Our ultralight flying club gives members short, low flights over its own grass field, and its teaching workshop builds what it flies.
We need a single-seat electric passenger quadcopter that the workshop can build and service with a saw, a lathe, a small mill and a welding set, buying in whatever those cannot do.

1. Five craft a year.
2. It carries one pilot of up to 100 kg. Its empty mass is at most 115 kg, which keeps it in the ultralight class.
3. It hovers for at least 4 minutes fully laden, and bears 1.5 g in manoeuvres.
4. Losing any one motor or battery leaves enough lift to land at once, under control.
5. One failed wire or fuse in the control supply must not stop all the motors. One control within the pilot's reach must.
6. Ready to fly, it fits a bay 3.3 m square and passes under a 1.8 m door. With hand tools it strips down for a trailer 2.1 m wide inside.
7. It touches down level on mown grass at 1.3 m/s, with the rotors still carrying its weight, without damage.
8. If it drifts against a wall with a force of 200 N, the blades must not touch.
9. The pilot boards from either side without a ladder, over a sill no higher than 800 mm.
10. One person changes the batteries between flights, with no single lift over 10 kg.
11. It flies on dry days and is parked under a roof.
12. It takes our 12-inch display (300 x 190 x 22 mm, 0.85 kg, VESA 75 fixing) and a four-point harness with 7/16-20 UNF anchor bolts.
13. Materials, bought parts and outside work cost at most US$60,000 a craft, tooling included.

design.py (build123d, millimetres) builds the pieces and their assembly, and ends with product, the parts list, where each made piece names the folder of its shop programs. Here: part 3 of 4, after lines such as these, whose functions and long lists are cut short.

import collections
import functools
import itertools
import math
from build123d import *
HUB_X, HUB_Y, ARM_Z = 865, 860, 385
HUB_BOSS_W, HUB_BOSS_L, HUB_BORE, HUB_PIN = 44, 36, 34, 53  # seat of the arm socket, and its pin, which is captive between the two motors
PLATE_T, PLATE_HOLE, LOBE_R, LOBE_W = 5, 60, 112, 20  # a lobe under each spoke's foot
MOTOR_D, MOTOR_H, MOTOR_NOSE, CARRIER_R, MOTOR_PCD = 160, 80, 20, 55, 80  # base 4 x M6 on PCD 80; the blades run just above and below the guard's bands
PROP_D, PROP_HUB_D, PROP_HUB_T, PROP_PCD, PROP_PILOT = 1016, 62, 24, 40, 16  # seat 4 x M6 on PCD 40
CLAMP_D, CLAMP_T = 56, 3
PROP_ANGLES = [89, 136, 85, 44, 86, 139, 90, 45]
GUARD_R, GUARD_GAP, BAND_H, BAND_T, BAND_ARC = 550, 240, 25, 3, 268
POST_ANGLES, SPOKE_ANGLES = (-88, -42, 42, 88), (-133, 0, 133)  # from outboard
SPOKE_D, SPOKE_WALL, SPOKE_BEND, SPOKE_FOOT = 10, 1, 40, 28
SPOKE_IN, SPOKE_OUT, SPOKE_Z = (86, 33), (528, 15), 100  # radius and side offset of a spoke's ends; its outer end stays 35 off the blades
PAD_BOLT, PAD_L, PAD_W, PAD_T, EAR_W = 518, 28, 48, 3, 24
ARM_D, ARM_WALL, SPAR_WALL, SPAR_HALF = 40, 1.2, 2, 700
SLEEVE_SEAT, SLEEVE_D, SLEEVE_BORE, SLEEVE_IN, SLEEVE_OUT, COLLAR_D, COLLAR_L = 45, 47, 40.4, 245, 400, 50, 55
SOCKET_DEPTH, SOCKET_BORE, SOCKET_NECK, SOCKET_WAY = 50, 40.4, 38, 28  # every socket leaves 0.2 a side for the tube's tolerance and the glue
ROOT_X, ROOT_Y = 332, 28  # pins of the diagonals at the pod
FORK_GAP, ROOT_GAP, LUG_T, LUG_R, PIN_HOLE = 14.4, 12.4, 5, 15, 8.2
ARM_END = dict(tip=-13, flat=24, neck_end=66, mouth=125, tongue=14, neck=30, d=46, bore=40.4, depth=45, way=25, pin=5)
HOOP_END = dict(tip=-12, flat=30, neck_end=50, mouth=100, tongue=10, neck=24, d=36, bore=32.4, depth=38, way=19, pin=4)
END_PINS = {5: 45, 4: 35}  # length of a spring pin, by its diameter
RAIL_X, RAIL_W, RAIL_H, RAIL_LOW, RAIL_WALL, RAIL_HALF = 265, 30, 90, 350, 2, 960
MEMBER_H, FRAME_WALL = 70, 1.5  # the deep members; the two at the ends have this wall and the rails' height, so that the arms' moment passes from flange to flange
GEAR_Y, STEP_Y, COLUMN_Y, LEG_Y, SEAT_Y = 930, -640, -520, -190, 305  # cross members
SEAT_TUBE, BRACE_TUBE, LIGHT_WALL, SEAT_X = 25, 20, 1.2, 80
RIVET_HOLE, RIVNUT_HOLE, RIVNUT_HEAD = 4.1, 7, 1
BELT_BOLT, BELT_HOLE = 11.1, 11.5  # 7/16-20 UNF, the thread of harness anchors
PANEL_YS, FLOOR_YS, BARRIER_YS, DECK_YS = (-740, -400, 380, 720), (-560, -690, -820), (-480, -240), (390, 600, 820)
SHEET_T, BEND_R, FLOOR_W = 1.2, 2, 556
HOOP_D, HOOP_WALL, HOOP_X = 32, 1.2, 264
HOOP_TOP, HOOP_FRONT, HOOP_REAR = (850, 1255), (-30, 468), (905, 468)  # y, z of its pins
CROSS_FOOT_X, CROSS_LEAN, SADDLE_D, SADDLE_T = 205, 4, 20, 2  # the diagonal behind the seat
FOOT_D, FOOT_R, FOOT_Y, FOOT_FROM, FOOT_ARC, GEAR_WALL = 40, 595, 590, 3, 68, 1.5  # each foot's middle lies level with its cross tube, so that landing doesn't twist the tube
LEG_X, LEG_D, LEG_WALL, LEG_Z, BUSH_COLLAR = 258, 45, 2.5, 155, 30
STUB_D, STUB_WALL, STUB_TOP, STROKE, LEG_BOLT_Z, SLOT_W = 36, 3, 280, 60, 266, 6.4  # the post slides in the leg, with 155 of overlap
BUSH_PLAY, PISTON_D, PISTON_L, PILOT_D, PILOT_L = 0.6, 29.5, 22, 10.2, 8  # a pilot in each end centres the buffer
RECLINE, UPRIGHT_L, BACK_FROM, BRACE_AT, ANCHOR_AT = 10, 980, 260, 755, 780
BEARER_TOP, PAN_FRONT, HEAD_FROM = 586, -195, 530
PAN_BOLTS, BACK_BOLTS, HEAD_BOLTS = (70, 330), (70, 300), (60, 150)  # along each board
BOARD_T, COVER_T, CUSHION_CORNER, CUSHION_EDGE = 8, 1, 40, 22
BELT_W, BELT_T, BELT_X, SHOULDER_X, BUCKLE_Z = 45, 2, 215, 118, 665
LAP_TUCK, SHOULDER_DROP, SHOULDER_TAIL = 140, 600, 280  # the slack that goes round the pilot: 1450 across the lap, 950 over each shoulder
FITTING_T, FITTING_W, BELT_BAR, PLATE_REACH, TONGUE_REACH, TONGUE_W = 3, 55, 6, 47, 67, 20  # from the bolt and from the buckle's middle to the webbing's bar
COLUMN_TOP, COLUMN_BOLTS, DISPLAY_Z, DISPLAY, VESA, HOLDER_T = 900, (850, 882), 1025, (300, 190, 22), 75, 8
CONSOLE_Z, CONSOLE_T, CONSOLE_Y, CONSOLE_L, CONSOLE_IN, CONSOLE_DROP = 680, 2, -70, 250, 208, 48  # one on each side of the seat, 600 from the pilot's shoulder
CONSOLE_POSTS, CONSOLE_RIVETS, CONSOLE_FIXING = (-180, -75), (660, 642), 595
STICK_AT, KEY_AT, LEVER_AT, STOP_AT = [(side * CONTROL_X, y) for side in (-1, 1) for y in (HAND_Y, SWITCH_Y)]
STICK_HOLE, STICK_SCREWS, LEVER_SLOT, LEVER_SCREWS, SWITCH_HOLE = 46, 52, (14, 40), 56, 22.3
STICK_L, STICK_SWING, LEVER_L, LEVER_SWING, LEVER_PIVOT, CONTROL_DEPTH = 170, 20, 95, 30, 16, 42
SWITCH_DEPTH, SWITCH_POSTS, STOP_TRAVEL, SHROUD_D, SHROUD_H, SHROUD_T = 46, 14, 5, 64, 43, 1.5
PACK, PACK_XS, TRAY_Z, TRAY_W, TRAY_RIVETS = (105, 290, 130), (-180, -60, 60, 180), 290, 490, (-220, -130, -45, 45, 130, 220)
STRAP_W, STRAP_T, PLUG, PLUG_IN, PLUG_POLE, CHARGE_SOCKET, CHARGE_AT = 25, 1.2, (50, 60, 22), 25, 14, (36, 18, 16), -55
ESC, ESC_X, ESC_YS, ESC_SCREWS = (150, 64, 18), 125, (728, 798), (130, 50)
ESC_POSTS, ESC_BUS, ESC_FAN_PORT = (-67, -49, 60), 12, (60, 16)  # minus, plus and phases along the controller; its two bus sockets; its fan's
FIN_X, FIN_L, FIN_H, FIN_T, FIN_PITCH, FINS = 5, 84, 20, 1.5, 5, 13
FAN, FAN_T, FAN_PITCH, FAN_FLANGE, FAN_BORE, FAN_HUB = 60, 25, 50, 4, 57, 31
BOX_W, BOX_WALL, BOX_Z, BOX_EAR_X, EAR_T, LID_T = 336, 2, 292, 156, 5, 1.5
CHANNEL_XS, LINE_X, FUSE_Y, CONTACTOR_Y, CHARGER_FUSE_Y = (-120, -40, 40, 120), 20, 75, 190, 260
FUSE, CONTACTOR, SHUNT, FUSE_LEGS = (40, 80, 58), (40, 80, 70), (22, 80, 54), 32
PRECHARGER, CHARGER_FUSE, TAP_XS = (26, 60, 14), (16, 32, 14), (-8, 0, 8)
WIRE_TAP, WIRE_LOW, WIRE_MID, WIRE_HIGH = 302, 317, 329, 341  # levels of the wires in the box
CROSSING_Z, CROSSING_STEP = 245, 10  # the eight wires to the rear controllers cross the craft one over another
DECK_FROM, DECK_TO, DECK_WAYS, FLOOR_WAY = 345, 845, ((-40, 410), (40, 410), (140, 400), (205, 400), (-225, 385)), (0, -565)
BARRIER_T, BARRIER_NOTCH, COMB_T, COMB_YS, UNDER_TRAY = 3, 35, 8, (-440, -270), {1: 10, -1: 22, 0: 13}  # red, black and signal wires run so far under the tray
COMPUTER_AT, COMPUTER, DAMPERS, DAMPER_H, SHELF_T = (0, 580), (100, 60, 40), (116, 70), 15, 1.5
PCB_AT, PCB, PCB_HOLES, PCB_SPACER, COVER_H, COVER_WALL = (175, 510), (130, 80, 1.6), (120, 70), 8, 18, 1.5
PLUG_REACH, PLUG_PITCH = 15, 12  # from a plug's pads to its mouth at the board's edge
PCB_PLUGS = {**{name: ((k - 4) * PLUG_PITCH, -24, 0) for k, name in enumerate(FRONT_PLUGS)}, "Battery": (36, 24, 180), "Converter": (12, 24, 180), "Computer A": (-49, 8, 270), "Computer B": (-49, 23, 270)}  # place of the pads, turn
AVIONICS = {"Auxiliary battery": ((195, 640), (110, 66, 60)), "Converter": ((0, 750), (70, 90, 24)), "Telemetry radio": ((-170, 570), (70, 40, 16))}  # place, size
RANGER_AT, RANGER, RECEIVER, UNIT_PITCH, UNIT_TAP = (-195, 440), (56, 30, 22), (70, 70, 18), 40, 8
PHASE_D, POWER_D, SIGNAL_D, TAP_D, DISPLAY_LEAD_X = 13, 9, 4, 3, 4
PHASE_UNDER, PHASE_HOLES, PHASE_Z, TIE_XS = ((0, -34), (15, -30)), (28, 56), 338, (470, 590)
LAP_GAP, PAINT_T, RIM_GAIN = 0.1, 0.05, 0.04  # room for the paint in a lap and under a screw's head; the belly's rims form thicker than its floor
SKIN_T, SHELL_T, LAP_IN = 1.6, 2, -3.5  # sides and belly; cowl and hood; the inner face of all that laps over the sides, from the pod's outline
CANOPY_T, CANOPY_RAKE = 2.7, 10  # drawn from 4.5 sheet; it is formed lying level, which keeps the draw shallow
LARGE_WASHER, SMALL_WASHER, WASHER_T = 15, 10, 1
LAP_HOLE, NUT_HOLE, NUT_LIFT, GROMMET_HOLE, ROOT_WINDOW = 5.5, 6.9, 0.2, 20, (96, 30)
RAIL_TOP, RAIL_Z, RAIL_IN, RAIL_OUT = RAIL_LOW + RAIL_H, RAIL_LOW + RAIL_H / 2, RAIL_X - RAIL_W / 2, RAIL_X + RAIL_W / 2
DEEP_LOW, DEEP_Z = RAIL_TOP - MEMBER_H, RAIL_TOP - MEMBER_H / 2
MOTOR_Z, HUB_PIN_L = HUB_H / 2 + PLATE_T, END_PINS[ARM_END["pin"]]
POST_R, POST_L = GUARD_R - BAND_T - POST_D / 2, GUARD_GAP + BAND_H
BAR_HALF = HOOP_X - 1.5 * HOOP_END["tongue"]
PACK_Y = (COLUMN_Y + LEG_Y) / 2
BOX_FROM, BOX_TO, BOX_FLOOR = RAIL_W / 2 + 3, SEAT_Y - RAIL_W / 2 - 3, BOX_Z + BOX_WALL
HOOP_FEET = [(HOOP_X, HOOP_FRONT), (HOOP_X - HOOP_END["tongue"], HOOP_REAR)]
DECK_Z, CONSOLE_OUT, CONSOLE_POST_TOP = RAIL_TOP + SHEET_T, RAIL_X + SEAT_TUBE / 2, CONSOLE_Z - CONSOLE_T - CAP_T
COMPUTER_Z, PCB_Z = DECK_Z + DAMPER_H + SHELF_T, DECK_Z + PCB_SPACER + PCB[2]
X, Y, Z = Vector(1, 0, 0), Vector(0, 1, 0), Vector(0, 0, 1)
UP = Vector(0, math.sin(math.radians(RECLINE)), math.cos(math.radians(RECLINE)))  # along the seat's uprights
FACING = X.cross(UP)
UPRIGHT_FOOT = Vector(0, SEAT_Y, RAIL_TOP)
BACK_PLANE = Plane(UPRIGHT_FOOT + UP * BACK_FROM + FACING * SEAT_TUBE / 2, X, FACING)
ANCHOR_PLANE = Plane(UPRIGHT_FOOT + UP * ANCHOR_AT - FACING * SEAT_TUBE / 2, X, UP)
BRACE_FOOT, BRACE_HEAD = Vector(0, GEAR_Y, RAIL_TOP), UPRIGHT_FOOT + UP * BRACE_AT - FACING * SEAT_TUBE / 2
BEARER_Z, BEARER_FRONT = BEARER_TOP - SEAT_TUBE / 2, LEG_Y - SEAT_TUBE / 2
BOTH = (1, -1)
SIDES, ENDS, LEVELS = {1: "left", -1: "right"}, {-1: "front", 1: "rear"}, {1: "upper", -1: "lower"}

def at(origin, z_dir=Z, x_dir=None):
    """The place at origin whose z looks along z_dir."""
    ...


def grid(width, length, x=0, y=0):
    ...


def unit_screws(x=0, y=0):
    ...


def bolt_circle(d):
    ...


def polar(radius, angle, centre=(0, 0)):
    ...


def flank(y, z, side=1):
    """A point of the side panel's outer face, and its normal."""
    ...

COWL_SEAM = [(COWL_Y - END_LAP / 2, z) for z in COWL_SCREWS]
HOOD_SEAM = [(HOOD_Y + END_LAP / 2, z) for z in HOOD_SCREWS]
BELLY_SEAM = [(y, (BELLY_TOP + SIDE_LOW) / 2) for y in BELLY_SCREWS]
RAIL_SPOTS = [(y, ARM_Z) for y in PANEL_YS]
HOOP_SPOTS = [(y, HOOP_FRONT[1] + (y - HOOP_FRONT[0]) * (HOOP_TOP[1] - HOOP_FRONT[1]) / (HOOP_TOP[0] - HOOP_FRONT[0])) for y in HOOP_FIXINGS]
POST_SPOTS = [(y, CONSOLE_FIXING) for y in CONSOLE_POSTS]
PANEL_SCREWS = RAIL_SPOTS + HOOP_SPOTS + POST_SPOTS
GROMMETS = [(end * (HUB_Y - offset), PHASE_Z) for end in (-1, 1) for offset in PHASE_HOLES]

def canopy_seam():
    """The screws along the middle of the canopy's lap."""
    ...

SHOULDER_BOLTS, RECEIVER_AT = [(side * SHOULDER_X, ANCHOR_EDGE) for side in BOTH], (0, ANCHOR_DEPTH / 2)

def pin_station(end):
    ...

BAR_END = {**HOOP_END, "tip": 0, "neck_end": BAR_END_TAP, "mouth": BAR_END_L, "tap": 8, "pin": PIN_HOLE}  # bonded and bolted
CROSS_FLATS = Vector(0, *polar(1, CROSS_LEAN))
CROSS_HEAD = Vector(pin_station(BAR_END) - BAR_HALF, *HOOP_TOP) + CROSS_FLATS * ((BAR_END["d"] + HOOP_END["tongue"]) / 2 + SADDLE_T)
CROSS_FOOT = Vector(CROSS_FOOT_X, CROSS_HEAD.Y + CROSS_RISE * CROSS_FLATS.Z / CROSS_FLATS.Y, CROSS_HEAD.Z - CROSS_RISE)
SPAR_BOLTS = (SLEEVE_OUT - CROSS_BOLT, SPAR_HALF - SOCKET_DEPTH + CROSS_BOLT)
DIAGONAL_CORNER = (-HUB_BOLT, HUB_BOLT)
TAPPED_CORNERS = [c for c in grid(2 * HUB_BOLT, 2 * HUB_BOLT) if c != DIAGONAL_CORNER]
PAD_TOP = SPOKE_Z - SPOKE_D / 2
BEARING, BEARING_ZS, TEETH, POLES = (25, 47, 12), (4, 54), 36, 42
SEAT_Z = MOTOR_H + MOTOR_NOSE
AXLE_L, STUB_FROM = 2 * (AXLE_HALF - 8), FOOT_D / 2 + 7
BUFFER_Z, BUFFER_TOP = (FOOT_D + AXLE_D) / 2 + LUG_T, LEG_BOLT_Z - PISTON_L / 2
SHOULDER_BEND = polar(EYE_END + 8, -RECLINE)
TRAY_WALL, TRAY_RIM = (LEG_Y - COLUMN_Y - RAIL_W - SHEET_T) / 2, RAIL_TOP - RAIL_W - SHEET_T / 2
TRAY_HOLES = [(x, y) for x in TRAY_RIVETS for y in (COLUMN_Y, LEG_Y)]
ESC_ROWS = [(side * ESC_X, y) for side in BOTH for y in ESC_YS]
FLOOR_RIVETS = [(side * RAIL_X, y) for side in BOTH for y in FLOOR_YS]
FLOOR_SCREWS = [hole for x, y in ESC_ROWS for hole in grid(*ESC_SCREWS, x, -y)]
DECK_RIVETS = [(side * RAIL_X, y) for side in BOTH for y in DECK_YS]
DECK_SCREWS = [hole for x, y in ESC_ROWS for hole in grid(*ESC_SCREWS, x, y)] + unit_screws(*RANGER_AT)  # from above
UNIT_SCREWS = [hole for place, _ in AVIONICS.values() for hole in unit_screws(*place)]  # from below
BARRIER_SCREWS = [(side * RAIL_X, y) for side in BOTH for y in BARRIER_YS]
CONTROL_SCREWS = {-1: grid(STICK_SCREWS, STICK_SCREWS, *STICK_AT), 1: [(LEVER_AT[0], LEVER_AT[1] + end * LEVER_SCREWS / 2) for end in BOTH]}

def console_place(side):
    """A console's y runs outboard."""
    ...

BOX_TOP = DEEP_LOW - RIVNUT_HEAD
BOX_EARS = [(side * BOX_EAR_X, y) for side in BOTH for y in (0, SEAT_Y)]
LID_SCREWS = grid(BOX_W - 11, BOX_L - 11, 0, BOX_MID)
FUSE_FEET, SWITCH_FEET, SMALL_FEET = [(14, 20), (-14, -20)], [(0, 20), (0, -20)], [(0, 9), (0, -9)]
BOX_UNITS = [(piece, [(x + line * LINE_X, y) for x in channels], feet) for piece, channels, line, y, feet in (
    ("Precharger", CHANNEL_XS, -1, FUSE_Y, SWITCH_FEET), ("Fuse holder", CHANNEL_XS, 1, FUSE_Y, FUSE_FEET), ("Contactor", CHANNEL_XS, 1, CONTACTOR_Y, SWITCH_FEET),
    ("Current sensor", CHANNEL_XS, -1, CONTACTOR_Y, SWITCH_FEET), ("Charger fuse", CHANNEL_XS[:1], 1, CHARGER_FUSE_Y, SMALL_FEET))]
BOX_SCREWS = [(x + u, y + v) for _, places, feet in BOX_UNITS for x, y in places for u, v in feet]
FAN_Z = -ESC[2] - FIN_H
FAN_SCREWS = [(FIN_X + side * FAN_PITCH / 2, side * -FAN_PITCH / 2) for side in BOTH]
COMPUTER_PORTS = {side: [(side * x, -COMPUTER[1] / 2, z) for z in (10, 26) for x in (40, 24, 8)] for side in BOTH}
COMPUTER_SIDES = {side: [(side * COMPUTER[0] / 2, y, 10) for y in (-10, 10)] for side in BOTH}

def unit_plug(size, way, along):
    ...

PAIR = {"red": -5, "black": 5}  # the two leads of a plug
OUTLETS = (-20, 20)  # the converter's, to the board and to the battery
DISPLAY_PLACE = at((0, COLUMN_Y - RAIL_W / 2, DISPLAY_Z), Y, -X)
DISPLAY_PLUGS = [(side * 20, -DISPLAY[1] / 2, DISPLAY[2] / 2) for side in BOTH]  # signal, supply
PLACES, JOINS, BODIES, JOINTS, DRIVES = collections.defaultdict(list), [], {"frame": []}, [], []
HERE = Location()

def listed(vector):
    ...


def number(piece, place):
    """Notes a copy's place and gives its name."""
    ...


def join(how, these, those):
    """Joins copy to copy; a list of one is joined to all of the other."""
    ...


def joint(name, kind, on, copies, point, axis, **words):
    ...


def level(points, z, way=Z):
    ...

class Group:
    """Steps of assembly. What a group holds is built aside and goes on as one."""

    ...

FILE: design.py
def weld_frame(craft):
    rail_places = [at((side * RAIL_X, -RAIL_HALF, RAIL_Z), Y, Z) for side in BOTH]
    rails, members = craft.put("Main rail", rail_places[:1], Z), {}
    shallow = RAIL_TOP - RAIL_W / 2
    for piece, z, ys in (("End member", RAIL_Z, (-GEAR_Y, GEAR_Y)), ("Floor member", shallow, (STEP_Y,)), ("Tray member", shallow, (COLUMN_Y, LEG_Y)), ("Deep member", DEEP_Z, (0, SEAT_Y))):
        members.update(zip(ys, craft.put(piece, [at((-RAIL_IN, y, z), X, Z) for y in ys], -X)))
    rails += craft.put("Main rail", rail_places[1:], -X)
    for member in members.values():
        join("weld", rails, [member])
    pair = [X * side * SEAT_X for side in BOTH]
    legs = craft.put("Seat leg", [at(x + (0, LEG_Y, RAIL_TOP), Z, -Y) for x in pair], Z)
    uprights = craft.put("Seat upright", [at(x + UPRIGHT_FOOT, UP, FACING) for x in pair], Z)
    bearers = craft.put("Seat bearer", [at(x + (0, BEARER_FRONT, BEARER_Z), Y, Z) for x in pair], -Y)
    along = (BRACE_HEAD - BRACE_FOOT).normalized()
    braces = craft.put("Seat brace", [at(x + BRACE_FOOT, along, along.cross(X)) for x in pair], Y)
    column = craft.put("Display column", [at((0, COLUMN_Y, RAIL_TOP), Z, -Y)], Z)
    anchor = craft.put("Belt anchor", [ANCHOR_PLANE.location], -FACING)
    lug = craft.put("Hoop lug", [at(CROSS_FOOT - CROSS_FLATS * (HOOP_END["tongue"] / 2 + LUG_T), CROSS_FLATS, -X)], Z)
    for these, those in ((legs, [members[LEG_Y]]), (uprights, [members[SEAT_Y]]), (bearers, legs), (bearers, uprights), (braces, uprights), (braces + lug, [members[GEAR_Y]]), (column, [members[COLUMN_Y]]), (anchor, uprights)):
        join("weld", these, those)
    for side, rail in zip(BOTH, rails):
        fittings = craft.put("Root lug", [at((side * RAIL_OUT, 0, ARM_Z + up * (ROOT_GAP + LUG_T) / 2 - LUG_T / 2), Z, X * side) for up in BOTH], X * side)
        fittings += craft.put("Hoop lug", [at((side * (x + (HOOP_END["tongue"] + LUG_T) / 2) - LUG_T / 2, *foot), X, Y) for x, foot in HOOP_FEET], Z)
        fittings += craft.put("Rail cap", [at((side * RAIL_X, end * RAIL_HALF, RAIL_Z), Y * end, Z) for end in BOTH])
        doublers = craft.put("Sleeve doubler", [at((side * RAIL_OUT, end * HUB_Y, ARM_Z), X * side, Y * side) for end in BOTH])
        sleeves = craft.put("Arm sleeve", [at((side * SLEEVE_IN, end * HUB_Y, ARM_Z), X * side, Z * -side) for end in BOTH])
        gear_legs = craft.put("Leg", level([(side * LEG_X, end * GEAR_Y) for end in BOTH], LEG_Z), -Z)
        posts = craft.put("Console post", [at((side * RAIL_X, y, RAIL_TOP), Z, X * side) for y in CONSOLE_POSTS])
        join("weld", [rail], fittings + doublers + sleeves + gear_legs + posts)
        join("weld", doublers, sleeves)
        join("weld", gear_legs, [members[end * GEAR_Y] for end in BOTH])
        nuts = [at((side * RAIL_OUT, *spot), X * side) for spot in RAIL_SPOTS] + level([(side * RAIL_X, y) for y in BARRIER_YS], RAIL_TOP)
        join("crimp", [rail], craft.put("Rivet nut", nuts))
        join("press", posts, craft.put("Square plug", level([(side * RAIL_X, y) for y in CONSOLE_POSTS], CONSOLE_POST_TOP)))
        join("crimp", posts, craft.put("Rivet nut", [at((side * CONSOLE_OUT, *spot), X * side) for spot in POST_SPOTS]))
    for y in (0, SEAT_Y):
        join("crimp", [members[y]], craft.put("Rivet nut", level([ear for ear in BOX_EARS if ear[1] == y], DEEP_LOW, -Z)))
    ends = [at(x + UPRIGHT_FOOT + UP * UPRIGHT_L, UP, X) for x in pair] + [at(x + (0, BEARER_FRONT, BEARER_Z), -Y, X) for x in pair]
    join("press", uprights + bearers, craft.put("Square plug", ends))
    join("press", column, craft.put("Column plug", level([(0, COLUMN_Y)], COLUMN_TOP)))


def strut(name, tube, end_piece, end, a, b, flats, far_piece=None):
    """A tube with an end bonded on at a and at b, and pinned unless a bolt goes through later; the tongues' flats look along flats."""
    group, along = Group(name), (b - a).normalized()
    tubes = group.put(tube, [at(a + along * (end["mouth"] - end["depth"]), along, flats.cross(along))])
    for piece, eye, way in ((end_piece, a, along), (far_piece or end_piece, b, -along)):
        fitting = group.put(piece, [at(eye, way, flats.cross(along))], -way)
        join("glue", tubes, fitting)
        if length := END_PINS.get(end["pin"]):
            join("press", fitting, group.put(f"Spring pin {end['pin']}x{length}", [at(eye + way * pin_station(end) + flats * length / 2, flats)]))
    return group


def fit_hoop(craft):
    tongue, collar = HOOP_END["tongue"], BAR_END["d"]
    for count, side in enumerate(BOTH, 1):
        for tube, (x, foot) in zip(("Hoop post", "Hoop stay"), HOOP_FEET):
            craft.take(strut(f"{tube.lower()} {SIDES[side]}", tube, "Hoop end", HOOP_END, Vector(side * x, *foot), Vector(side * x, *HOOP_TOP), X * side), X * -side, 30)
            craft.bolt("Cap screw M8x25", "Lock nut M8", [at((side * (x + tongue / 2 + LUG_T), *foot), X * side)], tongue + LUG_T)
        join("crimp", [f"Hoop post-{count}"], craft.put("Rivet nut", [at((side * (HOOP_X + HOOP_D / 2), *spot), X * side) for spot in HOOP_SPOTS]))
    craft.take(strut("hoop bar", "Hoop bar", "Bar end", BAR_END, Vector(BAR_HALF, *HOOP_TOP), Vector(-BAR_HALF, *HOOP_TOP), CROSS_FLATS), Z)
    craft.put("Cap screw M8x35", [at((side * (HOOP_X + tongue / 2), *HOOP_TOP), X * side) for side in BOTH])
    craft.bolt("Cap screw M8x50", "Lock nut M8", [at(Vector(-CROSS_HEAD.X, *HOOP_TOP) + CROSS_FLATS * collar / 2, CROSS_FLATS)], collar)
    craft.put("Saddle washer", [at(CROSS_HEAD - CROSS_FLATS * tongue / 2, CROSS_FLATS, X)])
    craft.take(strut("hoop diagonal", "Hoop diagonal", "Hoop end", HOOP_END, CROSS_FOOT, CROSS_HEAD, CROSS_FLATS), CROSS_FLATS)
    for eye, screw_name, grip in ((CROSS_HEAD, "Cap screw M8x60", SADDLE_T + collar), (CROSS_FOOT, "Cap screw M8x25", LUG_T)):
        craft.bolt(screw_name, "Lock nut M8", [at(eye + CROSS_FLATS * tongue / 2, CROSS_FLATS)], tongue + grip)

def fit_harness(craft):
    """Four steel end plates, each on a 7/16 bolt."""
    buckle, shelf = at((0, SEAT_Y - (RAIL_W + FITTING_T) / 2, BUCKLE_Z), -Y, X), ANCHOR_PLANE.location * Pos(0, 0, LUG_T)
    laps = [at((side * BELT_X, buckle.position.Y, DEEP_Z), -Y, Z) for side in BOTH]
    shoulders = [shelf * Pos(*bolt, FITTING_T / 2) * Rot(0, 0, 90) for bolt in SHOULDER_BOLTS]
    eyes = [(place * Pos(PLATE_REACH, 0)).position for place in shoulders]
    craft.put("Belt sleeve", [at((side * BELT_X, SEAT_Y - RAIL_W / 2 + FRAME_WALL, DEEP_Z), Y) for side in BOTH], travel=35)
    for places, bolt, grip in ((laps, "Lap anchor bolt", FRAME_WALL + RAIL_W), (shoulders, "Upper anchor bolt", LUG_T)):
        craft.put("Belt end plate", places)
        craft.bolt(bolt, "Belt nut", [place * Pos(0, 0, FITTING_T / 2) for place in places], FITTING_T + grip)
    craft.put("Belt buckle", [buckle])
    for side in BOTH:
        craft.put("Belt tongue", [at(buckle.position, -Y, X * side)], X * side, 30)
    craft.put("Belt tongue", [at(eye + (0, SHOULDER_BEND[0], -SHOULDER_DROP - TONGUE_REACH), Y, Z) for eye in eyes])
    craft.put("Lap belt", [at(buckle.position, Z, X * side) for side in BOTH], in_place="threaded")
    craft.put("Shoulder belt", [Pos(eye) for eye in eyes], in_place="threaded")
    craft.put("Satellite receiver", [shelf * Pos(*RECEIVER_AT)])  # with the compass, 800 above the power wires
    craft.put("Button screw M4x12", [shelf * place for place in level(unit_screws(*RECEIVER_AT), -LUG_T, -Z)])


def fit_seat(craft):
    back = BACK_PLANE.location
    for name, place, bolts in (("Back", back, BACK_BOLTS), ("Headrest", back * Pos(0, HEAD_FROM), HEAD_BOLTS), ("Pan", Pos(0, PAN_FRONT, BEARER_TOP), PAN_BOLTS)):
        pad, holes = Group(name.lower()), [place * Pos(side * SEAT_X, s) for s in bolts for side in BOTH]
        board = pad.put(f"{name} board", [place])
        join("press", board, pad.put("Tee nut", [hole * Pos(0, 0, BOARD_T) for hole in holes]))  # its prongs are driven into the board
        join("glue", board, pad.put(f"{name} foam", [place]))
        join("glue", board, pad.put(f"{name} cover", [place], travel=70))  # and stapled
        craft.take(pad, Plane(place).z_dir)
        for piece, depth in (("Crush sleeve M6", LIGHT_WALL), ("Cap screw M6x35", LIGHT_WALL + SEAT_TUBE)):
            craft.put(piece, [hole * Pos(0, 0, -depth) * Rot(180, 0, 0) for hole in holes], travel=45)


def controller_places(end):
    return [at((x, end * y, RAIL_TOP), Z, X * math.copysign(1, x)) for x, y in ESC_ROWS]


def controllers(group, end):
    places = controller_places(end)
    group.put("Motor controller", places, -Z)
    group.put("Fan", [place * at((FIN_X, 0, FAN_Z), -Z, X) for place in places])
    group.put("Cap screw M4x35", [place * screw for place in places for screw in level(FAN_SCREWS, FAN_Z - FAN_T, -Z)])


def fit_floors(craft):
    floor = Group("floor")
    join("snap", floor.put("Floor", [HERE]), floor.put("Grommet", level([FLOOR_WAY], DECK_Z)))
    controllers(floor, -1)
    floor.put("Button screw M4x8", level(FLOOR_SCREWS, DECK_Z))
    craft.take(floor, Z, 80)
    deck, computer = Group("deck"), Group("flight computer")
    sheet = deck.put("Deck", [Pos(0, 0, RAIL_TOP)])
    join("snap", sheet, deck.put("Grommet", level(DECK_WAYS, DECK_Z)))
    controllers(deck, 1)
    deck.put("Range sensor", level([RANGER_AT], RAIL_TOP, -Z))
    deck.put("Button screw M4x8", level(DECK_SCREWS, DECK_Z))
    for name, (place, _) in AVIONICS.items():
        deck.put(name, level([place], DECK_Z))
    deck.put("Button screw M4x8", level(UNIT_SCREWS, RAIL_TOP, -Z))
    dampers = grid(*DAMPERS, *COMPUTER_AT)
    for place in level(dampers, DECK_Z):
        deck.step([number("Damper plate", place), number("Damper rubber", place), number("Damper plate", place * Pos(0, 0, DAMPER_H) * Rot(180, 0, 0))], Z)
    deck.put("Button screw M4x6", level(dampers, RAIL_TOP, -Z))
    computer.put("Computer tray", level([COMPUTER_AT], COMPUTER_Z - SHELF_T))
    computer.put("Flight computer", level([COMPUTER_AT], COMPUTER_Z))
    computer.put("Button screw M4x8", level(unit_screws(*COMPUTER_AT), COMPUTER_Z - SHELF_T, -Z))
    deck.take(computer, Z)
    deck.put("Button screw M4x6", level(dampers, COMPUTER_Z))
    deck.put("Board spacer", level(grid(*PCB_HOLES, *PCB_AT), DECK_Z))
    deck.put("Interlock board", level([PCB_AT], DECK_Z + PCB_SPACER))
    deck.put("Board cover", level([PCB_AT], PCB_Z))
    deck.bolt("Cap screw M3x35", "Lock nut M3", level(grid(*PCB_HOLES, *PCB_AT), PCB_Z + COVER_H), PCB_Z + COVER_H - RAIL_TOP)
    craft.take(deck, [Z * 72, X * 620])
    craft.put("Floor rivet", level(FLOOR_RIVETS + DECK_RIVETS, DECK_Z))


def fit_supply(craft):
    box = Group("power box")
    box.put("Power box", [HERE])
    for piece, places, _ in BOX_UNITS:
        box.put(piece, level(places, BOX_FLOOR), travel=80)
    box.put("Button screw M4x8", level(BOX_SCREWS, BOX_Z, -Z))
    box.put("Power box lid", [Pos(0, 0, BOX_TOP)])
    box.put("Lid screw", level(LID_SCREWS, BOX_TOP + LID_T))
    craft.take(box, -Z, 90)
    craft.put("Button screw M5x20", level(BOX_EARS, BOX_TOP - EAR_T, -Z))
    tray = craft.put("Battery tray", [HERE], -Z)
    craft.put("Tray rivet", level(TRAY_HOLES, TRAY_RIM - SHEET_T / 2, -Z))
    join("glue", tray, craft.put("Cable comb", [at((0, y, TRAY_Z), -Y, X) for y in COMB_YS], -Z))


def fit_packs(craft):
    """The packs and their hatch go in through the left doorway of the finished cockpit, and come out the same way."""
    bays = level([(x, PACK_Y) for x in PACK_XS], TRAY_Z + SHEET_T)
    packs = [name for bay in bays for name in craft.put("Battery pack", [bay], [Z * (CONSOLE_Z + 20 - TRAY_Z), X * 600])]
    straps = craft.put("Battery strap", bays, in_place="tied")
    join("tie", straps, packs)
    join("glue", straps, ["Battery tray-1"])  # so that a strap stays in its slots when its pack is out
    join("press", packs, craft.put("Battery plug", level([(x, PACK_Y + PACK[1] / 2) for x in PACK_XS], WIRE_HIGH), [Y * PLUG[1], Z * -200]))  # held by its contacts and a thumb latch
    craft.put("Battery barrier", [Pos(0, 0, RAIL_TOP)], [Z * (CONSOLE_Z + 120 - RAIL_TOP), Y * BARRIER_NOTCH, X * 650])
    for place in level(BARRIER_SCREWS, RAIL_TOP + BARRIER_T):
        craft.put("Thumb screw", [place], [Z * (CONSOLE_Z + 60 - RAIL_TOP), X * place.position.X])


def fit_controls(craft):
    consoles, display = {side: Group(f"{SIDES[side]} console") for side in BOTH}, Group("display")
    (left, right), (stick, lever, key, shroud) = consoles.values(), level([STICK_AT, LEVER_AT, KEY_AT, STOP_AT], CONSOLE_Z)
    stop = shroud * Pos(0, 0, SHROUD_T)
    right.put("Console", [console_place(-1)])
    left.put("Lever console", [console_place(1)])
    left.put("Stop shroud", [shroud])
    units = right.unit(stick, ["Stick base", "Stick grip"], -Z, STICK_L + 10), left.unit(lever, ["Height lever base", "Height lever"], -Z, LEVER_L + 10)
    units += right.unit(key, ["Key switch head", "Key"]), left.unit(stop, ["Stop button body", "Stop button"])
    for side, name, face, place in ((-1, "Key switch", key, key), (1, "Stop button", shroud, stop)):
        consoles[side].put("Button screw M4x8", level(CONTROL_SCREWS[side], CONSOLE_Z))
        consoles[side].put("Switch nut", [face], -Z)
        consoles[side].put(f"{name} contacts", [place], -Z)
        craft.take(consoles[side], Z)
        craft.put("Console rivet", [at((side * (CONSOLE_OUT + CONSOLE_T), y, z), X * side) for y in CONSOLE_POSTS for z in CONSOLE_RIVETS])
    joint("stick", "ball", "frame", units[0][1:], stick.position, Z, range=[-STICK_SWING, STICK_SWING], holds_by=units[0])
    joint("height lever", "hinge", "frame", units[1][1:], lever.position - Z * LEVER_PIVOT, -X, range=[-LEVER_SWING, LEVER_SWING], holds_by=units[1])
    joint("key", "hinge", "frame", units[2][1:], key.position, -Z, range=[0, 90], holds_by=units[2])
    joint("stop button", "slide", "frame", units[3][1:], stop.position, -Z, range=[0, STOP_TRAVEL], holds_by=units[3])
    display.put("Display", [DISPLAY_PLACE])
    display.put("Display holder", [DISPLAY_PLACE * Pos(0, 0, -HOLDER_T)], -Y)
    display.put("Cap screw M4x14", [DISPLAY_PLACE * place for place in level(grid(VESA, VESA), -HOLDER_T, -Z)])
    craft.take(display, -Y)
    craft.put("Crush sleeve M5", [at((0, COLUMN_Y - RAIL_W / 2 + RAIL_WALL, z), Y) for z in COLUMN_BOLTS], travel=35)
    craft.bolt("Cap screw M5x50", "Lock nut M5", [at((0, COLUMN_Y - RAIL_W / 2 - HOLDER_T, z), -Y) for z in COLUMN_BOLTS], HOLDER_T + RAIL_WALL + RAIL_W)


def on_flank(spots, side, lift):
    """Places on the side panel, lift above its outer face; z looks outward."""
    return [at(p + n * lift, n) for p, n in (flank(y, z, side) for y, z in spots)]


def fit_shell(craft):
    """Each side panel is screwed to the rail, the console's posts and the hoop's post, at eight places."""
    for side in BOTH:
        flank_group = Group(f"{SIDES[side]} side")
        sheet = flank_group.put(f"{SIDES[side].capitalize()} side panel", [HERE])
        join("press", sheet, flank_group.put("Broaching nut", [place * Rot(180, 0, 0) for place in on_flank(COWL_SEAM + HOOD_SEAM + BELLY_SEAM + canopy_seam(), side, -SKIN_T - NUT_LIFT)], travel=20))
        join("snap", sheet, flank_group.put("Grommet", on_flank(GROMMETS, side, 0)))
        for piece, face, spots in (("Panel cushion", RAIL_OUT, RAIL_SPOTS + HOOP_SPOTS), ("Post cushion", CONSOLE_OUT, POST_SPOTS)):
            craft.put(piece, [at((side * (face + RIVNUT_HEAD), *spot), X * side) for spot in spots])
        craft.take(flank_group, X * side, 160)
        seats = [at(p + X * side * (LARGE_WASHER / 2) * math.hypot(n.Y, n.Z), X * side) for p, n in (flank(y, z, side) for y, z in PANEL_SCREWS)]
        craft.put("Large washer", seats)
        craft.put("Button screw M5x40", [seat * Pos(0, 0, WASHER_T) for seat in seats])
    for piece in ("Front belly panel", "Rear belly panel"):
        craft.put(piece, [HERE], -Z, 190)


def fit_covers(craft):
    for piece, place, way in (("Belly panel", HERE, -Z), ("Canopy", Rot(CANOPY_RAKE, 0, 0), Z), ("Rear hood", HERE, Y), ("Nose cowl", HERE, -Y)):
        craft.put(piece, [place], way, 130)
    for piece, seam, stack in (("Button screw M5x8", COWL_SEAM + HOOD_SEAM, SHELL_T), ("Button screw M5x8", BELLY_SEAM, SKIN_T + RIM_GAIN), ("Canopy washer", canopy_seam(), CANOPY_T), ("Button screw M5x8", canopy_seam(), CANOPY_T + WASHER_T)):
        craft.put(piece, [place for side in BOTH for place in on_flank(seam, side, LAP_GAP + stack + PAINT_T)])


def fit_gear(craft, end):
    """The posts slide in the legs' bushes, which take the feet's bending."""
    turn, gear, posts = Rot(0, 0, 90 - 90 * end), Group(f"{ENDS[end]} landing gear"), [(side * LEG_X, GEAR_Y) for side in BOTH]
    craft.put("Guide bush", [turn * place for place in level(posts, LEG_Z)], -Z, STUB_TOP - LEG_Z + 5)
    axle = gear.put("Cross tube", [turn * at((-AXLE_L / 2, GEAR_Y, FOOT_D / 2), X, Z)])
    for side, start in zip(BOTH, (FOOT_FROM, 180 - FOOT_FROM - FOOT_ARC)):
        place = turn * Pos(0, FOOT_Y, FOOT_D / 2) * Rot(0, 0, start)
        foot = gear.put("Foot", [place], X * side * end)
        join("weld", axle, foot)
        join("press", foot, gear.put("Foot plug", [place * at((FOOT_R, 0, 0), -Y), place * Rot(0, 0, FOOT_ARC) * at((FOOT_R, 0, 0), Y)]))
    stubs = gear.put("Gear post", [turn * place for place in level(posts, STUB_FROM)])
    join("weld", axle, stubs)
    for piece, z in (("Buffer seat", BUFFER_Z), ("Buffer", BUFFER_Z), ("Post cap", LEG_BOLT_Z)):
        gear.put(piece, [turn * place for place in level(posts, z)], travel=STUB_TOP + PISTON_L - z)
    craft.take(gear, -Z, STUB_TOP - LEG_Z + BUSH_COLLAR + 5)
    for side in BOTH:
        head = at((side * (LEG_X + LEG_D / 2), end * GEAR_Y, LEG_BOLT_Z), X * side)
        craft.put("Cap screw M6x55", [head])
        craft.put("Lock nut M6", [head * Pos(0, 0, -LEG_D) * Rot(180, 0, 0)], [X * side * -16, Y * end * -70, Z * -120])


def bolt_spar(craft, end, xs):
    """A cross bolt is tightened before the epoxy sets, and stays as a second hold."""
    craft.bolt("Cap screw M6x60", "Lock nut M6", [at((x, end * (HUB_Y - COLLAR_D / 2), ARM_Z), Y * -end) for x in xs], COLLAR_D)


def fit_spar(craft, end):
    """It goes dry through both sleeves, and is centred and bolted. Toughened two-part epoxy is injected at each fill hole until it shows all round the sleeve's mouth."""
    spar = craft.put("Spar", [at((-SPAR_HALF, end * HUB_Y, ARM_Z), X, Z)], travel=SPAR_HALF + SLEEVE_OUT + 20)
    bolt_spar(craft, end, [side * SPAR_BOLTS[0] for side in BOTH])
    join("glue", spar, [f"Arm sleeve-{count}" for count, place in enumerate(PLACES["Arm sleeve"], 1) if place.position.Y * end > 0])


def spider(name, frame, face):
    """A motor plate with its spokes and pads, and the motor on it; face says on which side of the hub it lies."""
    group, out = Group(name), Plane(frame).z_dir * face
    base = group.put("Motor plate", [frame * Pos(0, 0, face * (MOTOR_Z - PLATE_T / 2) - PLATE_T / 2)], out)
    spokes = group.put("Spoke", [frame * Rot(0, 0, angle) * at((SPOKE_IN[0], side * SPOKE_IN[1], face * (MOTOR_Z + SPOKE_D / 2)), Z * face, Vector(SPOKE_OUT[0] - SPOKE_IN[0], side * (SPOKE_OUT[1] - SPOKE_IN[1]))) for angle in SPOKE_ANGLES for side in BOTH])
    join("weld", base, spokes)
    join("weld", spokes, group.put("Spoke pad", [frame * Rot(0, 0, angle) * Pos(PAD_BOLT, 0, face * (PAD_TOP - PAD_T / 2) - PAD_T / 2) for angle in SPOKE_ANGLES], -out, 10))
    seat = frame * at((0, 0, face * MOTOR_Z), Z * face, X)
    fixed = [number(piece, seat) for piece in ("Motor carrier", "Motor core", "Motor winding")] + [number("Motor bearing", seat * Pos(0, 0, z)) for z in BEARING_ZS]
    return group, fixed, seat


def fit_station(craft, sx, sy):
    name, middle = f"{ENDS[sy]} {SIDES[sx]}", Vector(sx * HUB_X, sy * HUB_Y, ARM_Z)
    frame, station, guard, rotors = at(middle, Z * -sx * sy, X * sx), Group(f"{name} station"), Group(f"{name} guard"), []
    hub, socket = station.put("Hub", [frame]), station.put("Arm socket", [frame * at((SPAR_HALF - SOCKET_DEPTH - HUB_X, 0, 0), X, Z)], X * -sx)
    join("glue", hub, socket)
    join("press", socket, station.put(f"Spring pin 5x{HUB_PIN_L}", [frame * Pos(-HUB_PIN, 0, HUB_PIN_L / 2)]))
    bands = guard.put("Guard band", [frame * Pos(0, 0, up * GUARD_GAP / 2) * Rot(0, 0, -BAND_ARC / 2) for up in BOTH], Z)
    posts = guard.put("Guard post", [frame * Rot(0, 0, angle) * Pos(POST_R, 0, -POST_L / 2) for angle in SPOKE_ANGLES + POST_ANGLES], Z, POST_L + 10)
    for post in posts:
        join("weld", bands, [post])
    for post, angle in zip(posts, SPOKE_ANGLES):
        spoke_line = frame * Rot(0, 0, angle)
        join("weld", [post], guard.put("Post ear", [spoke_line * Pos(PAD_BOLT, 0, up * (PAD_TOP - PAD_T - LUG_T / 2) - LUG_T / 2) for up in BOTH], -Plane(spoke_line).x_dir, 20))
    join("press", posts, guard.put("Post plug", [frame * Rot(0, 0, angle) * at((POST_R, 0, up * POST_L / 2), Z * up) for angle in SPOKE_ANGLES + POST_ANGLES for up in BOTH]))
    for up in BOTH:
        face = up * -sx * sy
        group, fixed, seat = spider(f"{name} {LEVELS[up]} motor", frame, face)
        rotor = at(middle + Z * up * MOTOR_Z, Z * up, Vector(polar(1, PROP_ANGLES[len(DRIVES)])))
        turning = [number(piece, rotor) for piece in ("Motor bell", "Motor magnets", "Motor flux ring")]
        group.step(fixed + turning, Z * up)
        group.put("Cap screw M6x14", [seat * place for place in level(bolt_circle(MOTOR_PCD), -PLATE_T, -Z)])
        station.take(group, Z * up)
        station.put("Cap screw M6x16", [frame * place for place in level(TAPPED_CORNERS, face * MOTOR_Z, Z * face)], travel=130)
        if up > 0:
            station.take(guard, -Z, POST_L + 40)
        station.bolt("Button screw M6x16", "Lock nut M6", [frame * Rot(0, 0, angle) * at((PAD_BOLT, 0, face * PAD_TOP), Z * face) for angle in SPOKE_ANGLES], PAD_T + LUG_T)
        DRIVES.append({"joint": f"{name} {LEVELS[up]} rotor", "by": [fixed[1], turning[1]], "rated": 20, "peak": 30, "speed": 27000, "brake": False})
        rotors.append((DRIVES[-1]["joint"], rotor, turning, up, up * sx * sy))
    eye, root = (frame * Pos(DIAGONAL_CORNER)).position, Vector(sx * ROOT_X, sy * ROOT_Y, ARM_Z)
    diagonal = strut(f"{name} diagonal", "Diagonal arm", "Diagonal end", ARM_END, eye, root, Z, "Diagonal root end")
    join("press", [f"Diagonal root end-{len(PLACES['Diagonal root end'])}"], diagonal.unit(at(root), ["Root race", "Root ball"], -Z)[:1])
    station.take(diagonal, (root - eye).normalized())
    station.bolt("Cap screw M8x80", "Lock nut M8", [at(eye + Z * MOTOR_Z)], 2 * MOTOR_Z, 130)
    craft.take(station, X * sx, SOCKET_DEPTH + 20)
    spar = [f"Spar-{1 + (sy > 0)}"]
    join("glue", spar, socket)  # toughened two-part epoxy on both faces; the station is propped with its axis upright until that has cured
    craft.bolt("Cap screw M8x35", "Lock nut M8", [at(root + Z * (ROOT_GAP / 2 + LUG_T))], ROOT_GAP + 2 * LUG_T)
    bolt_spar(craft, sy, [sx * SPAR_BOLTS[1]])
    join("tie", spar, craft.put("Cable tie", [at((sx * x, sy * HUB_Y, ARM_Z), X * -sy, Y * -sy) for x in TIE_XS], in_place="tied"))
    return rotors


def fit_propeller(craft, name, rotor, turning, up, spin):
    """spin is 1 if it turns to the left, seen from above. A lower propeller pushes: it lies the same way up as an upper one."""
    middle = rotor * Pos(0, 0, SEAT_Z + PROP_HUB_T / 2)
    turning += craft.put("CCW propeller" if spin > 0 else "CW propeller", [middle * Rot(90 - 90 * up, 0, 0)], Z * up, 20)
    turning += craft.put("Propeller clamp", [middle * Pos(0, 0, PROP_HUB_T / 2)])
    turning += craft.put("Cap screw M6x40", [middle * place for place in level(bolt_circle(PROP_PCD), PROP_HUB_T / 2 + CLAMP_T)])
    joint(name, "hinge", "frame", turning, rotor.position, Z * spin)


def build():
    craft = Group("craft")
    for stage in (weld_frame, fit_floors, fit_hoop, fit_harness, fit_seat, fit_supply, fit_controls, fit_shell, fit_packs):
        stage(craft)
    for end in (-1, 1):
        fit_gear(craft, end)
    fit_covers(craft)
    for end in (-1, 1):
        fit_spar(craft, end)
    for rotor in [rotor for sy in (-1, 1) for sx in BOTH for rotor in fit_station(craft, sx, sy)]:
        fit_propeller(craft, *rotor)
    return craft.steps


# ---------------------------------------------------------------- Cables
def cable(d, colour, *corners):
    """A cable from corner to corner, bent round each at three and a half diameters."""
    points = [Vector(corner) for corner in corners]
    ways = [(b - a).normalized() for a, b in zip(points, points[1:])]
    through = [(points[0], ways[0])]
    for point, before, after in zip(points[1:], ways, ways[1:]):
        reach = 3.5 * d * math.tan(math.radians(before.get_angle(after)) / 2)
        through += [(point - before * reach, before), (point + after * reach, after)] * (reach > 0.5)
    return {"d": d, "finish": f"{colour} rubber", "through": [["frame", listed(p), listed(w)] for p, w in through + [(points[-1], ways[-1])]]}


def feeds(channel):
    """A channel's side, whether it is an outer one, and the rows of its two controllers: the front one on its own side, the rear one across."""
    outer = abs(channel) == CHANNEL_XS[-1]
    return math.copysign(1, channel), outer, ESC_YS[outer], ESC_YS[not outer]


def power_cables():
    """A pack feeds the upper rotor of one station and the lower one of the station across the diagonal. These turn against each other, so the other six still hold height, attitude and heading."""
    plug, under, runs = PACK_Y + PACK[1] / 2 + PLUG[1] - PLUG_IN, RAIL_TOP - ESC[2], []
    front, rear = CONTACTOR_Y - CONTACTOR[1] / 2, CONTACTOR_Y + CONTACTOR[1] / 2
    for pack, channel in zip(PACK_XS, CHANNEL_XS):
        side, outer, front_row, rear_row = feeds(channel)
        runs.append(cable(POWER_D, "red", (channel + LINE_X, FUSE_Y + FUSE[1] / 2, WIRE_HIGH), (channel + LINE_X, front, WIRE_HIGH)))
        runs.append(cable(SIGNAL_D, "grey", (pack, plug, WIRE_HIGH), (pack, plug + 25, WIRE_HIGH), (pack, plug + 50, WIRE_MID), (channel - LINE_X, -10, WIRE_MID), (channel - LINE_X, front, WIRE_MID)))
        for x, colour in zip(TAP_XS, ("red", "grey", "red")):  # the precharger's leads: pack side, coil, controllers' side
            start, end, behind = channel - LINE_X + x, channel + LINE_X + x, FUSE_Y + PRECHARGER[1] / 2
            runs.append(cable(TAP_D, colour, (start, behind, WIRE_TAP), (start, behind + 11, WIRE_TAP), (end, front - 11, WIRE_TAP), (end, front, WIRE_TAP)))
        for line, colour, post in ((1, "red", ESC_POSTS[1]), (-1, "black", ESC_POSTS[0])):
            x, pole, end = channel + line * LINE_X, pack + line * PLUG_POLE, side * (ESC_X + post)
            low, high = TRAY_Z - UNDER_TRAY[line], CROSSING_Z + CROSSING_STEP * (4 * outer + 2 * (side > 0) + (line > 0))
            runs.append(cable(POWER_D, colour, (pole, plug, WIRE_HIGH), (pole, plug + 40, WIRE_HIGH), (x, -20, WIRE_HIGH), (x, FUSE_Y - FUSE[1] / 2 if line > 0 else front, WIRE_HIGH)))
            runs.append(cable(POWER_D, colour, (x, front, WIRE_LOW), (x, -20, WIRE_LOW), (x, -110, low), (x, 100 - front_row, low), (end, -front_row, low), (end, -front_row, under)))
            runs.append(cable(POWER_D, colour, (x, rear, WIRE_LOW), (x, SEAT_Y + 15, WIRE_LOW), (x, SEAT_Y + 110, high), (x - 2 * channel, rear_row - 130, high), (-end, rear_row, high), (-end, rear_row, under)))
    return runs


def phase_cables():
    """From each controller under the rail, through the flank and along the arm into the motor's foot."""
    runs, post, foot, z = [], ESC_X + ESC_POSTS[2], HUB_X - CARRIER_R, MOTOR_Z + PHASE_D / 2 + 0.5
    to_lower, to_upper = [(SPAR_HALF - 10, *PHASE_UNDER[0]), (foot - 65, 0, -z)], [(TIE_XS[1] + 15, *PHASE_UNDER[1]), (SPAR_BOLTS[1] - 15, 47, -14), (SPAR_BOLTS[1] + 38, 42, 26), (foot - 48, 0, z)]
    for sx, sy in grid(2, 2):
        for row, hole, slot, last in zip(ESC_YS[::-1], PHASE_HOLES, PHASE_UNDER, (to_lower, to_upper)):
            drop = PHASE_Z - ARM_Z
            corners = [(post, HUB_Y - row, RAIL_TOP - ESC[2] - ARM_Z), (post, HUB_Y - row, drop), (RAIL_X - 3, hole, drop), (ROOT_X, hole, drop), (SLEEVE_OUT + 30, *slot), *last, (foot, 0, last[-1][2])]
            runs.append(cable(PHASE_D, "black", *[(sx * x, sy * (HUB_Y - y), ARM_Z + height) for x, y, height in corners]))
    return runs

def signal_cables():
    """Each of the deck's grommets takes a ring of up to six wires."""
    slots = [[polar(4.6, 90 + turn * angle, way) for angle in (90, 30, -30, 150, 210, 270)] for way, turn in zip(DECK_WAYS, (1, -1, 1, 1))]
    computer, runs = Vector(*COMPUTER_AT, COMPUTER_Z), []
    ports = {side: [computer + port for port in COMPUTER_PORTS[side]] for side in BOTH}
    unit = {name: functools.partial(lambda place, size, way, along: Vector(*place, DECK_Z) + unit_plug(size, way, along), *box) for name, box in AVIONICS.items()}
    rear, bus_z, bus_x, tray_z = CONTACTOR_Y + CONTACTOR[1] / 2, RAIL_TOP - ESC[2] / 2, ESC_X - ESC[0] / 2, TRAY_Z - UNDER_TRAY[0]
    behind, ahead = SEAT_Y + 30, COLUMN_Y - 25

    def wire(*corners, colour="grey", d=SIGNAL_D):
        runs.append(cable(d, colour, *corners))

    def from_computer(side, z):
        port, slot = ports[side].pop(0), slots[side > 0].pop(0)
        return [port, port - Y * 50, (*slot, port.Z), (*slot, z)]

    def from_board(name, shift=0):
        x, y, turn = PCB_PLUGS[name]
        way = Vector(polar(1, turn - 90))
        mouth = Vector(PCB_AT[0] + x + shift, PCB_AT[1] + y, PCB_Z + 4) + way * PLUG_REACH
        return [mouth, mouth + way * 16]

    def down_from_board(name, way, z):
        slot = slots[way].pop(0)
        return [*from_board(name), (*slot, PCB_Z + 16 + 1.5 * (DECK_WAYS[way][1] - slot[1])), (*slot, z)]

    def to_console(lane, z, x, y, depth):
        """Past the power box, and up the console's rear post."""
        side = math.copysign(1, x)
        beside, post = side * (BOX_W / 2 + 10 + 6 * lane), (side * (RAIL_IN - 4), CONSOLE_POSTS[1] + 6 * (lane - 1))
        return [(beside, behind + 20, z), (beside, post[1], z), (*post, z), (*post, BEARER_TOP - 6 * lane), (x, y, BEARER_TOP - 6 * lane), (x, y, CONSOLE_Z - depth)]

    def under_tray(x, z):
        return [(x, behind, z), (x, behind, tray_z), (x, ahead, tray_z)]

    for side, place in ((-1, STICK_AT), (1, LEVER_AT)):
        wire(*from_computer(side, WIRE_MID), *to_console(0, WIRE_MID, *place, CONSOLE_T + CONTROL_DEPTH))
    for name, (x, y), depth, z in (("Key", KEY_AT, SWITCH_DEPTH, WIRE_MID - 5), ("Stop", STOP_AT, SWITCH_DEPTH - SHROUD_T, WIRE_MID)):
        for lane, pole, end in ((1, "B", -1), (2, "A", 1)):
            wire(*down_from_board(f"{name} {pole}", 3, z), *to_console(lane, z, x, y + end * SWITCH_POSTS, depth), colour="red")
    eye = Vector(RANGER_AT[0] + RANGER[0] / 2, RANGER_AT[1], RAIL_TOP - 9)
    wire(*from_computer(-1, eye.Z - 36), eye + (55, 0, -36), eye + X * 30, eye)
    for plug, lead, colour in zip(DISPLAY_PLUGS, (from_computer(1, DEEP_Z), down_from_board("Display", 2, DEEP_Z)), ("grey", "red")):
        screen = (DISPLAY_PLACE * Pos(plug)).position
        x = math.copysign(DISPLAY_LEAD_X, screen.X)
        wire(*lead, *under_tray(x, DEEP_Z)[:2], (x, FLOOR_WAY[1], tray_z), (x, FLOOR_WAY[1], DECK_Z + 20), (screen.X, FLOOR_WAY[1] + 10, DECK_Z + 60), (screen.X, screen.Y, DECK_Z + 140), screen, colour=colour)
    for k, channel in enumerate(CHANNEL_XS):
        side, outer, front_row, rear_row = feeds(channel)
        wire(*from_computer(side, WIRE_HIGH), (channel - LINE_X, behind + 10, WIRE_HIGH), (channel - LINE_X, rear, WIRE_HIGH))
        wire(*down_from_board(f"Coil {k + 1}", 2, WIRE_HIGH + 22 - 5 * k), (channel + LINE_X, behind + 15, WIRE_HIGH + 22 - 5 * k), (channel + LINE_X, SEAT_Y - 10, WIRE_HIGH), (channel + LINE_X, rear, WIRE_HIGH), colour="red")
        lanes, crossing = (30, 24) if outer else (18, 12), DEEP_Z - 15 - 5 * k
        inward, onward = [[(-side * lane, DECK_TO - 185, bus_z), (-side * lane, rear_row + end * ESC_BUS, bus_z), (-side * bus_x, rear_row + end * ESC_BUS, bus_z)] for lane, end in zip(lanes, (-1, 1))]
        wire(*from_computer(side, bus_z - 12 - 5 * (k % 2) - 10 * (side > 0)), (inward[0][0], COMPUTER_AT[1], bus_z - 20), *inward)
        lane, socket = side * lanes[0], ESC_BUS - front_row
        wire(*onward[::-1], (onward[0][0], COMPUTER_AT[1] - 20, crossing), *under_tray(channel, crossing), (lane, socket + 56, DEEP_Z - 10), (lane, socket + 24, bus_z), (lane, socket, bus_z), (side * bus_x, socket, bus_z))
    for port, name, reach in zip(COMPUTER_SIDES[1], ("Computer A", "Computer B"), (22, 30)):
        mouth, x = from_board(name)[0], (computer + port).X + reach
        wire(computer + port, computer + port + X * reach, (x, mouth.Y, mouth.Z), mouth, colour="red")
    radio, receiver = (computer + port for port in COMPUTER_SIDES[-1])
    wire(radio, radio - X * 30, unit["Telemetry radio"](X, 0) + X * 22, unit["Telemetry radio"](X, 0))
    inside, socket = SEAT_TUBE / 2 + 5 - SEAT_X, Vector(*RECEIVER_AT, LUG_T) + unit_plug(RECEIVER, Y, 0)
    upright = [(inside, 0, 110 - ANCHOR_AT), (inside, 0, -40), (0, socket.Y + 25, -40), socket + Y * 25, socket]
    wire(receiver, receiver - X * 30, receiver + (-30, 0, 50), *[ANCHOR_PLANE.from_local_coords(Vector(point)) for point in upright])
    for colour, along in PAIR.items():
        out, charge = unit["Auxiliary battery"](-Y, along), unit["Auxiliary battery"](Y, along)
        wire(out, out - Y * 16, *from_board("Battery", 0.4 * along)[::-1], colour=colour)
        direct, source, past = *(unit["Converter"](X, middle + along) for middle in OUTLETS), PCB_AT[0] - 55 + along
        wire(direct, (past, direct.Y, direct.Z), (past, out.Y - 18 + along, direct.Z), *from_board("Converter", 0.4 * along)[::-1], colour=colour)
        wire(source, (charge.X, source.Y, source.Z), charge, colour=colour)
        line, feed = math.copysign(1, -along), unit["Converter"](-X, along)
        x, y, (way_x, way_y) = CHANNEL_XS[0] + line * LINE_X, SEAT_Y + 3 * line, DECK_WAYS[4]
        start, riser = CHARGER_FUSE_Y + CHARGER_FUSE[1] / 2 if line > 0 else rear, way_x + 3 * line
        wire((x, start, WIRE_TAP), (x, y, WIRE_TAP), (riser, y, WIRE_TAP), (riser, way_y, WIRE_TAP), (riser, way_y, feed.Z + 10), (riser, feed.Y, feed.Z), feed, colour=colour, d=TAP_D)
    wire(*[(CHANNEL_XS[0] + LINE_X, y, WIRE_TAP) for y in (rear, CHARGER_FUSE_Y - CHARGER_FUSE[1] / 2)], colour="red", d=TAP_D)
    lead = [(FIN_X + FAN / 2 - 4, ESC_FAN_PORT[1], FAN_Z - FAN_T / 2), (*ESC_FAN_PORT, FAN_Z - FAN_T / 2), (*ESC_FAN_PORT, -ESC[2])]
    for place in controller_places(-1) + controller_places(1):
        wire(*[(place * Pos(point)).position for point in lead], colour="red", d=TAP_D)
    return runs


# ---------------------------------------------------------------- The pieces' lists
AL, AL_SHEET, BRIGHT, BLACK, RED = "aluminium 6061-T6", "aluminium 5052-H32", "aluminium", "black paint", "#e8301e paint"
MADE = [
    ("ASA", RED, "Nose cowl, Rear hood, Front belly panel, Belly panel, Rear belly panel, Left side panel, Right side panel"),
    ("acrylic", "clear", "Canopy"),
    ("PA12", "black plastic", "Power box, Cable comb, Board cover, Guide bush, Buffer seat"),
    (AL, BLACK, "Main rail, End member, Floor member, Tray member, Deep member, Seat leg, Seat bearer, Seat upright, Seat brace, Display column, Console post, Belt anchor, Hoop lug, Rail cap, Sleeve doubler"),
    (AL, BLACK, "Diagonal arm, Hoop post, Hoop stay, Hoop bar, Hoop diagonal, Guard band, Guard post, Post ear, Battery barrier"),
    ("aluminium 7075-T6", BLACK, "Spar"),
    (AL, BRIGHT, "Root lug, Arm sleeve, Leg, Diagonal end, Diagonal root end, Hoop end, Bar end, Arm socket, Hub, Motor plate, Spoke, Spoke pad, Propeller clamp, Foot, Cross tube, Gear post, Post cap, Display holder"),
    (AL_SHEET, BLACK, "Floor, Deck, Console, Lever console"),
    (AL_SHEET, BRIGHT, "Battery tray, Computer tray"),
    ("PC V0", "clear", "Power box lid"),
    ("FR4", "green plastic", "Interlock board"),
    ("plywood", "plywood", "Pan board, Back board, Headrest board"),
    ("foam", "grey plastic", "Pan foam, Back foam, Headrest foam"),
    ("fabric", "#96948f plastic", "Pan cover, Back cover, Headrest cover")]
# Every screw in a tapped hole takes medium threadlocker; every through bolt has a lock nut.
STANDARDS = {"Cap screw": "ISO4762", "Button screw": "ISO7380", "Lock nut": "ISO10511"}


def thread(d, start, end, male=False):
    return {"male": male, "d": d, "pitch": {4: 0.7, 5: 0.8, 6: 1, 8: 1.25, BELT_BOLT: 1.27, 22: 1.5}[d], "from": list(start), "to": list(end)}


def tapped(points, z=0, depth=UNIT_TAP, d=4):
    return [thread(d, (x, y, z), (x, y, z + depth)) for x, y in points]


def bought(name, material, finish, grams, threads=(), **words):
    return {"bought": name, "material": material, "finish": finish, "grams": grams, **({"threads": list(threads)} if threads else {}), **words}


MOTOR, HARNESS = "brushless outrunner motor 160 x 80, 100 V, 7 kW continuous, 13 kW peak, N42SH magnets", "four-point harness, 45 mm webbing, rotary buckle, adjusters, bolt-in end plates 7/16"
DAMPER = "silicone gel vibration damper 15 x 15 M4, 4 N/mm, tapped at both ends"
STICK, LEVER = "Hall-effect joystick, three axes, spring-centred, 5 V", "Hall-effect throttle lever with friction brake, 5 V"
KEY_SWITCH, STOP_BUTTON = "panel key switch 22 mm, maintained, 2 NO, 10 A", "emergency stop button 22 mm, 40 mm head, twist release, 2 NC, 10 A"
ROOT_BEARING = "spherical plain bearing ISO 12240-1 K, 8 x 19 x 12, stainless, PTFE lined"
PROPELLER = "carbon propeller 40 x 13.1, two blades"
BOUGHT = {
    "Motor carrier": bought(MOTOR, "aluminium", BLACK, 335, tapped(bolt_circle(MOTOR_PCD), 0, 11, 6)),
    "Motor core": bought(MOTOR, "electrical steel M270-35A", "steel", 655),
    "Motor winding": bought(MOTOR, "copper", "copper", 480),
    "Motor bearing": bought(MOTOR, "bearing steel 100Cr6", "steel", 80),
    "Motor bell": bought(MOTOR, "aluminium", BLACK, 435, tapped(bolt_circle(PROP_PCD), SEAT_Z, -16, 6)),
    "Motor magnets": bought(MOTOR, "neodymium", "nickel", 215),
    "Motor flux ring": bought(MOTOR, "mild steel S235", "zinc steel", 320),
    "CW propeller": bought(f"{PROPELLER}, clockwise", "carbon fibre epoxy", "#2a2a2c plastic", 260),
    "CCW propeller": bought(f"{PROPELLER}, counter-clockwise", "carbon fibre epoxy", "#2a2a2c plastic", 260),
    "Root race": bought(ROOT_BEARING, "stainless steel 303", "stainless steel", 8),
    "Root ball": bought(ROOT_BEARING, "stainless steel 440C", "stainless steel", 10),
    "Motor controller": bought("sensorless motor controller 24S 100 V, 100 A, 200 A peak, CAN, 12 V fan outlet, potted", "aluminium", BLACK, 480, tapped(grid(*ESC_SCREWS), 0, -UNIT_TAP) + tapped(FAN_SCREWS, FAN_Z, UNIT_TAP + 4)),
    "Fan": bought("fan 60 x 25, 12 V 4 W, 60 m3/h", "PBT-GF30", "black plastic", 60),
    "Battery pack": bought("lithium pack 24S 100 V 15 Ah, 180 A, 350 A peak, with BMS protection, thermistor and charging socket", "lithium cells", "#30343a plastic", 8000),
    "Battery plug": bought("keyed latching battery plug, 2 poles 350 A, with signal pins", "PC", "red plastic", 110),
    "Battery strap": bought("hook-and-loop battery strap 25 mm", "fabric", "black plastic", 20, flexible=True),
    "Fuse holder": bought("fuse 250 A 150 V DC in its holder", "PA6", "black plastic", 110, tapped(FUSE_FEET)),
    "Contactor": bought("sealed DC contactor 250 A 450 V, coil 12 V 0.4 A", "PA6", "black plastic", 330, tapped(SWITCH_FEET)),
    "Precharger": bought("precharge module 12 V for 150 V DC: relay and 22 ohm resistor; it closes the contactor within 5 V of the pack", "ABS", "grey plastic", 30, tapped(SWITCH_FEET)),
    "Charger fuse": bought("fuse 2 A 300 V DC in its holder", "PA6", "black plastic", 10, tapped(SMALL_FEET)),
    "Current sensor": bought("shunt current sensor 400 A with CAN", "PA6", "grey plastic", 70, tapped(SWITCH_FEET)),
    "Flight computer": bought("flight computer 12 V 12 W: three voting lanes, each with inertial unit and barometer; two supply inlets, four CAN buses", "aluminium", BLACK, 380, tapped(unit_screws())),
    "Auxiliary battery": bought("lithium iron phosphate battery 12 V 5 Ah with BMS protection and thermistor", "ABS", "black plastic", 650, tapped(unit_screws())),
    "Converter": bought("isolated DC-DC charger, 100 V to 14 V 7 A, two outlets behind diodes, start delay 5 s", "aluminium", BRIGHT, 210, tapped(unit_screws())),
    "Satellite receiver": bought("GNSS receiver with patch antenna and compass, 5 V", "ABS", "white plastic", 60, tapped(unit_screws())),
    "Telemetry radio": bought("telemetry radio 915 MHz with built-in antenna, 5 V", "ABS", "grey plastic", 40, tapped(unit_screws())),
    "Range sensor": bought("laser range sensor 40 m, 5 V", "ABS", "black plastic", 35, tapped(unit_screws())),
    "Display": bought("sunlight-readable display 12 inch, 12 V 10 W, VESA 75", "ABS", "black plastic", 850, tapped(grid(VESA, VESA))),
    "Stick base": bought(STICK, "PA6", "black plastic", 190, tapped(grid(STICK_SCREWS, STICK_SCREWS), -CONSOLE_T, -UNIT_TAP)),
    "Stick grip": bought(STICK, "PA6", "black plastic", 110),
    "Height lever base": bought(LEVER, "PA6", "black plastic", 90, tapped([(0, end * LEVER_SCREWS / 2) for end in BOTH], -CONSOLE_T, -UNIT_TAP)),
    "Height lever": bought(LEVER, "PA6", "black plastic", 25),
    "Key switch head": bought(KEY_SWITCH, "PA6", "black plastic", 12, [thread(22, (0, 0, -CONSOLE_T), (0, 0, -16), male=True)]),
    "Key": bought(KEY_SWITCH, "zinc", "chrome", 24),
    "Key switch contacts": bought(KEY_SWITCH, "PA6", "grey plastic", 20),
    "Stop button body": bought(STOP_BUTTON, "PA6", "black plastic", 14, [thread(22, (0, 0, -CONSOLE_T), (0, 0, -13), male=True)]),
    "Stop button": bought(STOP_BUTTON, "PA6", "red plastic", 14),
    "Stop button contacts": bought(STOP_BUTTON, "PA6", "grey plastic", 28),
    "Switch nut": bought("fixing ring M22 x 1.5", "PA6", "grey plastic", 3, tapped([(0, 0)], -CONSOLE_T, -5, 22)),
    "Stop shroud": bought("guard collar for a 22 mm emergency stop button", "PA6", "yellow plastic", 20),
    "Lap belt": bought(HARNESS, "webbing", "black plastic", 45, flexible=True),
    "Shoulder belt": bought(HARNESS, "webbing", "black plastic", 60, flexible=True),
    "Belt buckle": bought(HARNESS, "aluminium", BRIGHT, 230),
    "Belt tongue": bought(HARNESS, "steel C45", "blackened steel", 42),
    "Belt end plate": bought(HARNESS, "steel C45", "blackened steel", 52),
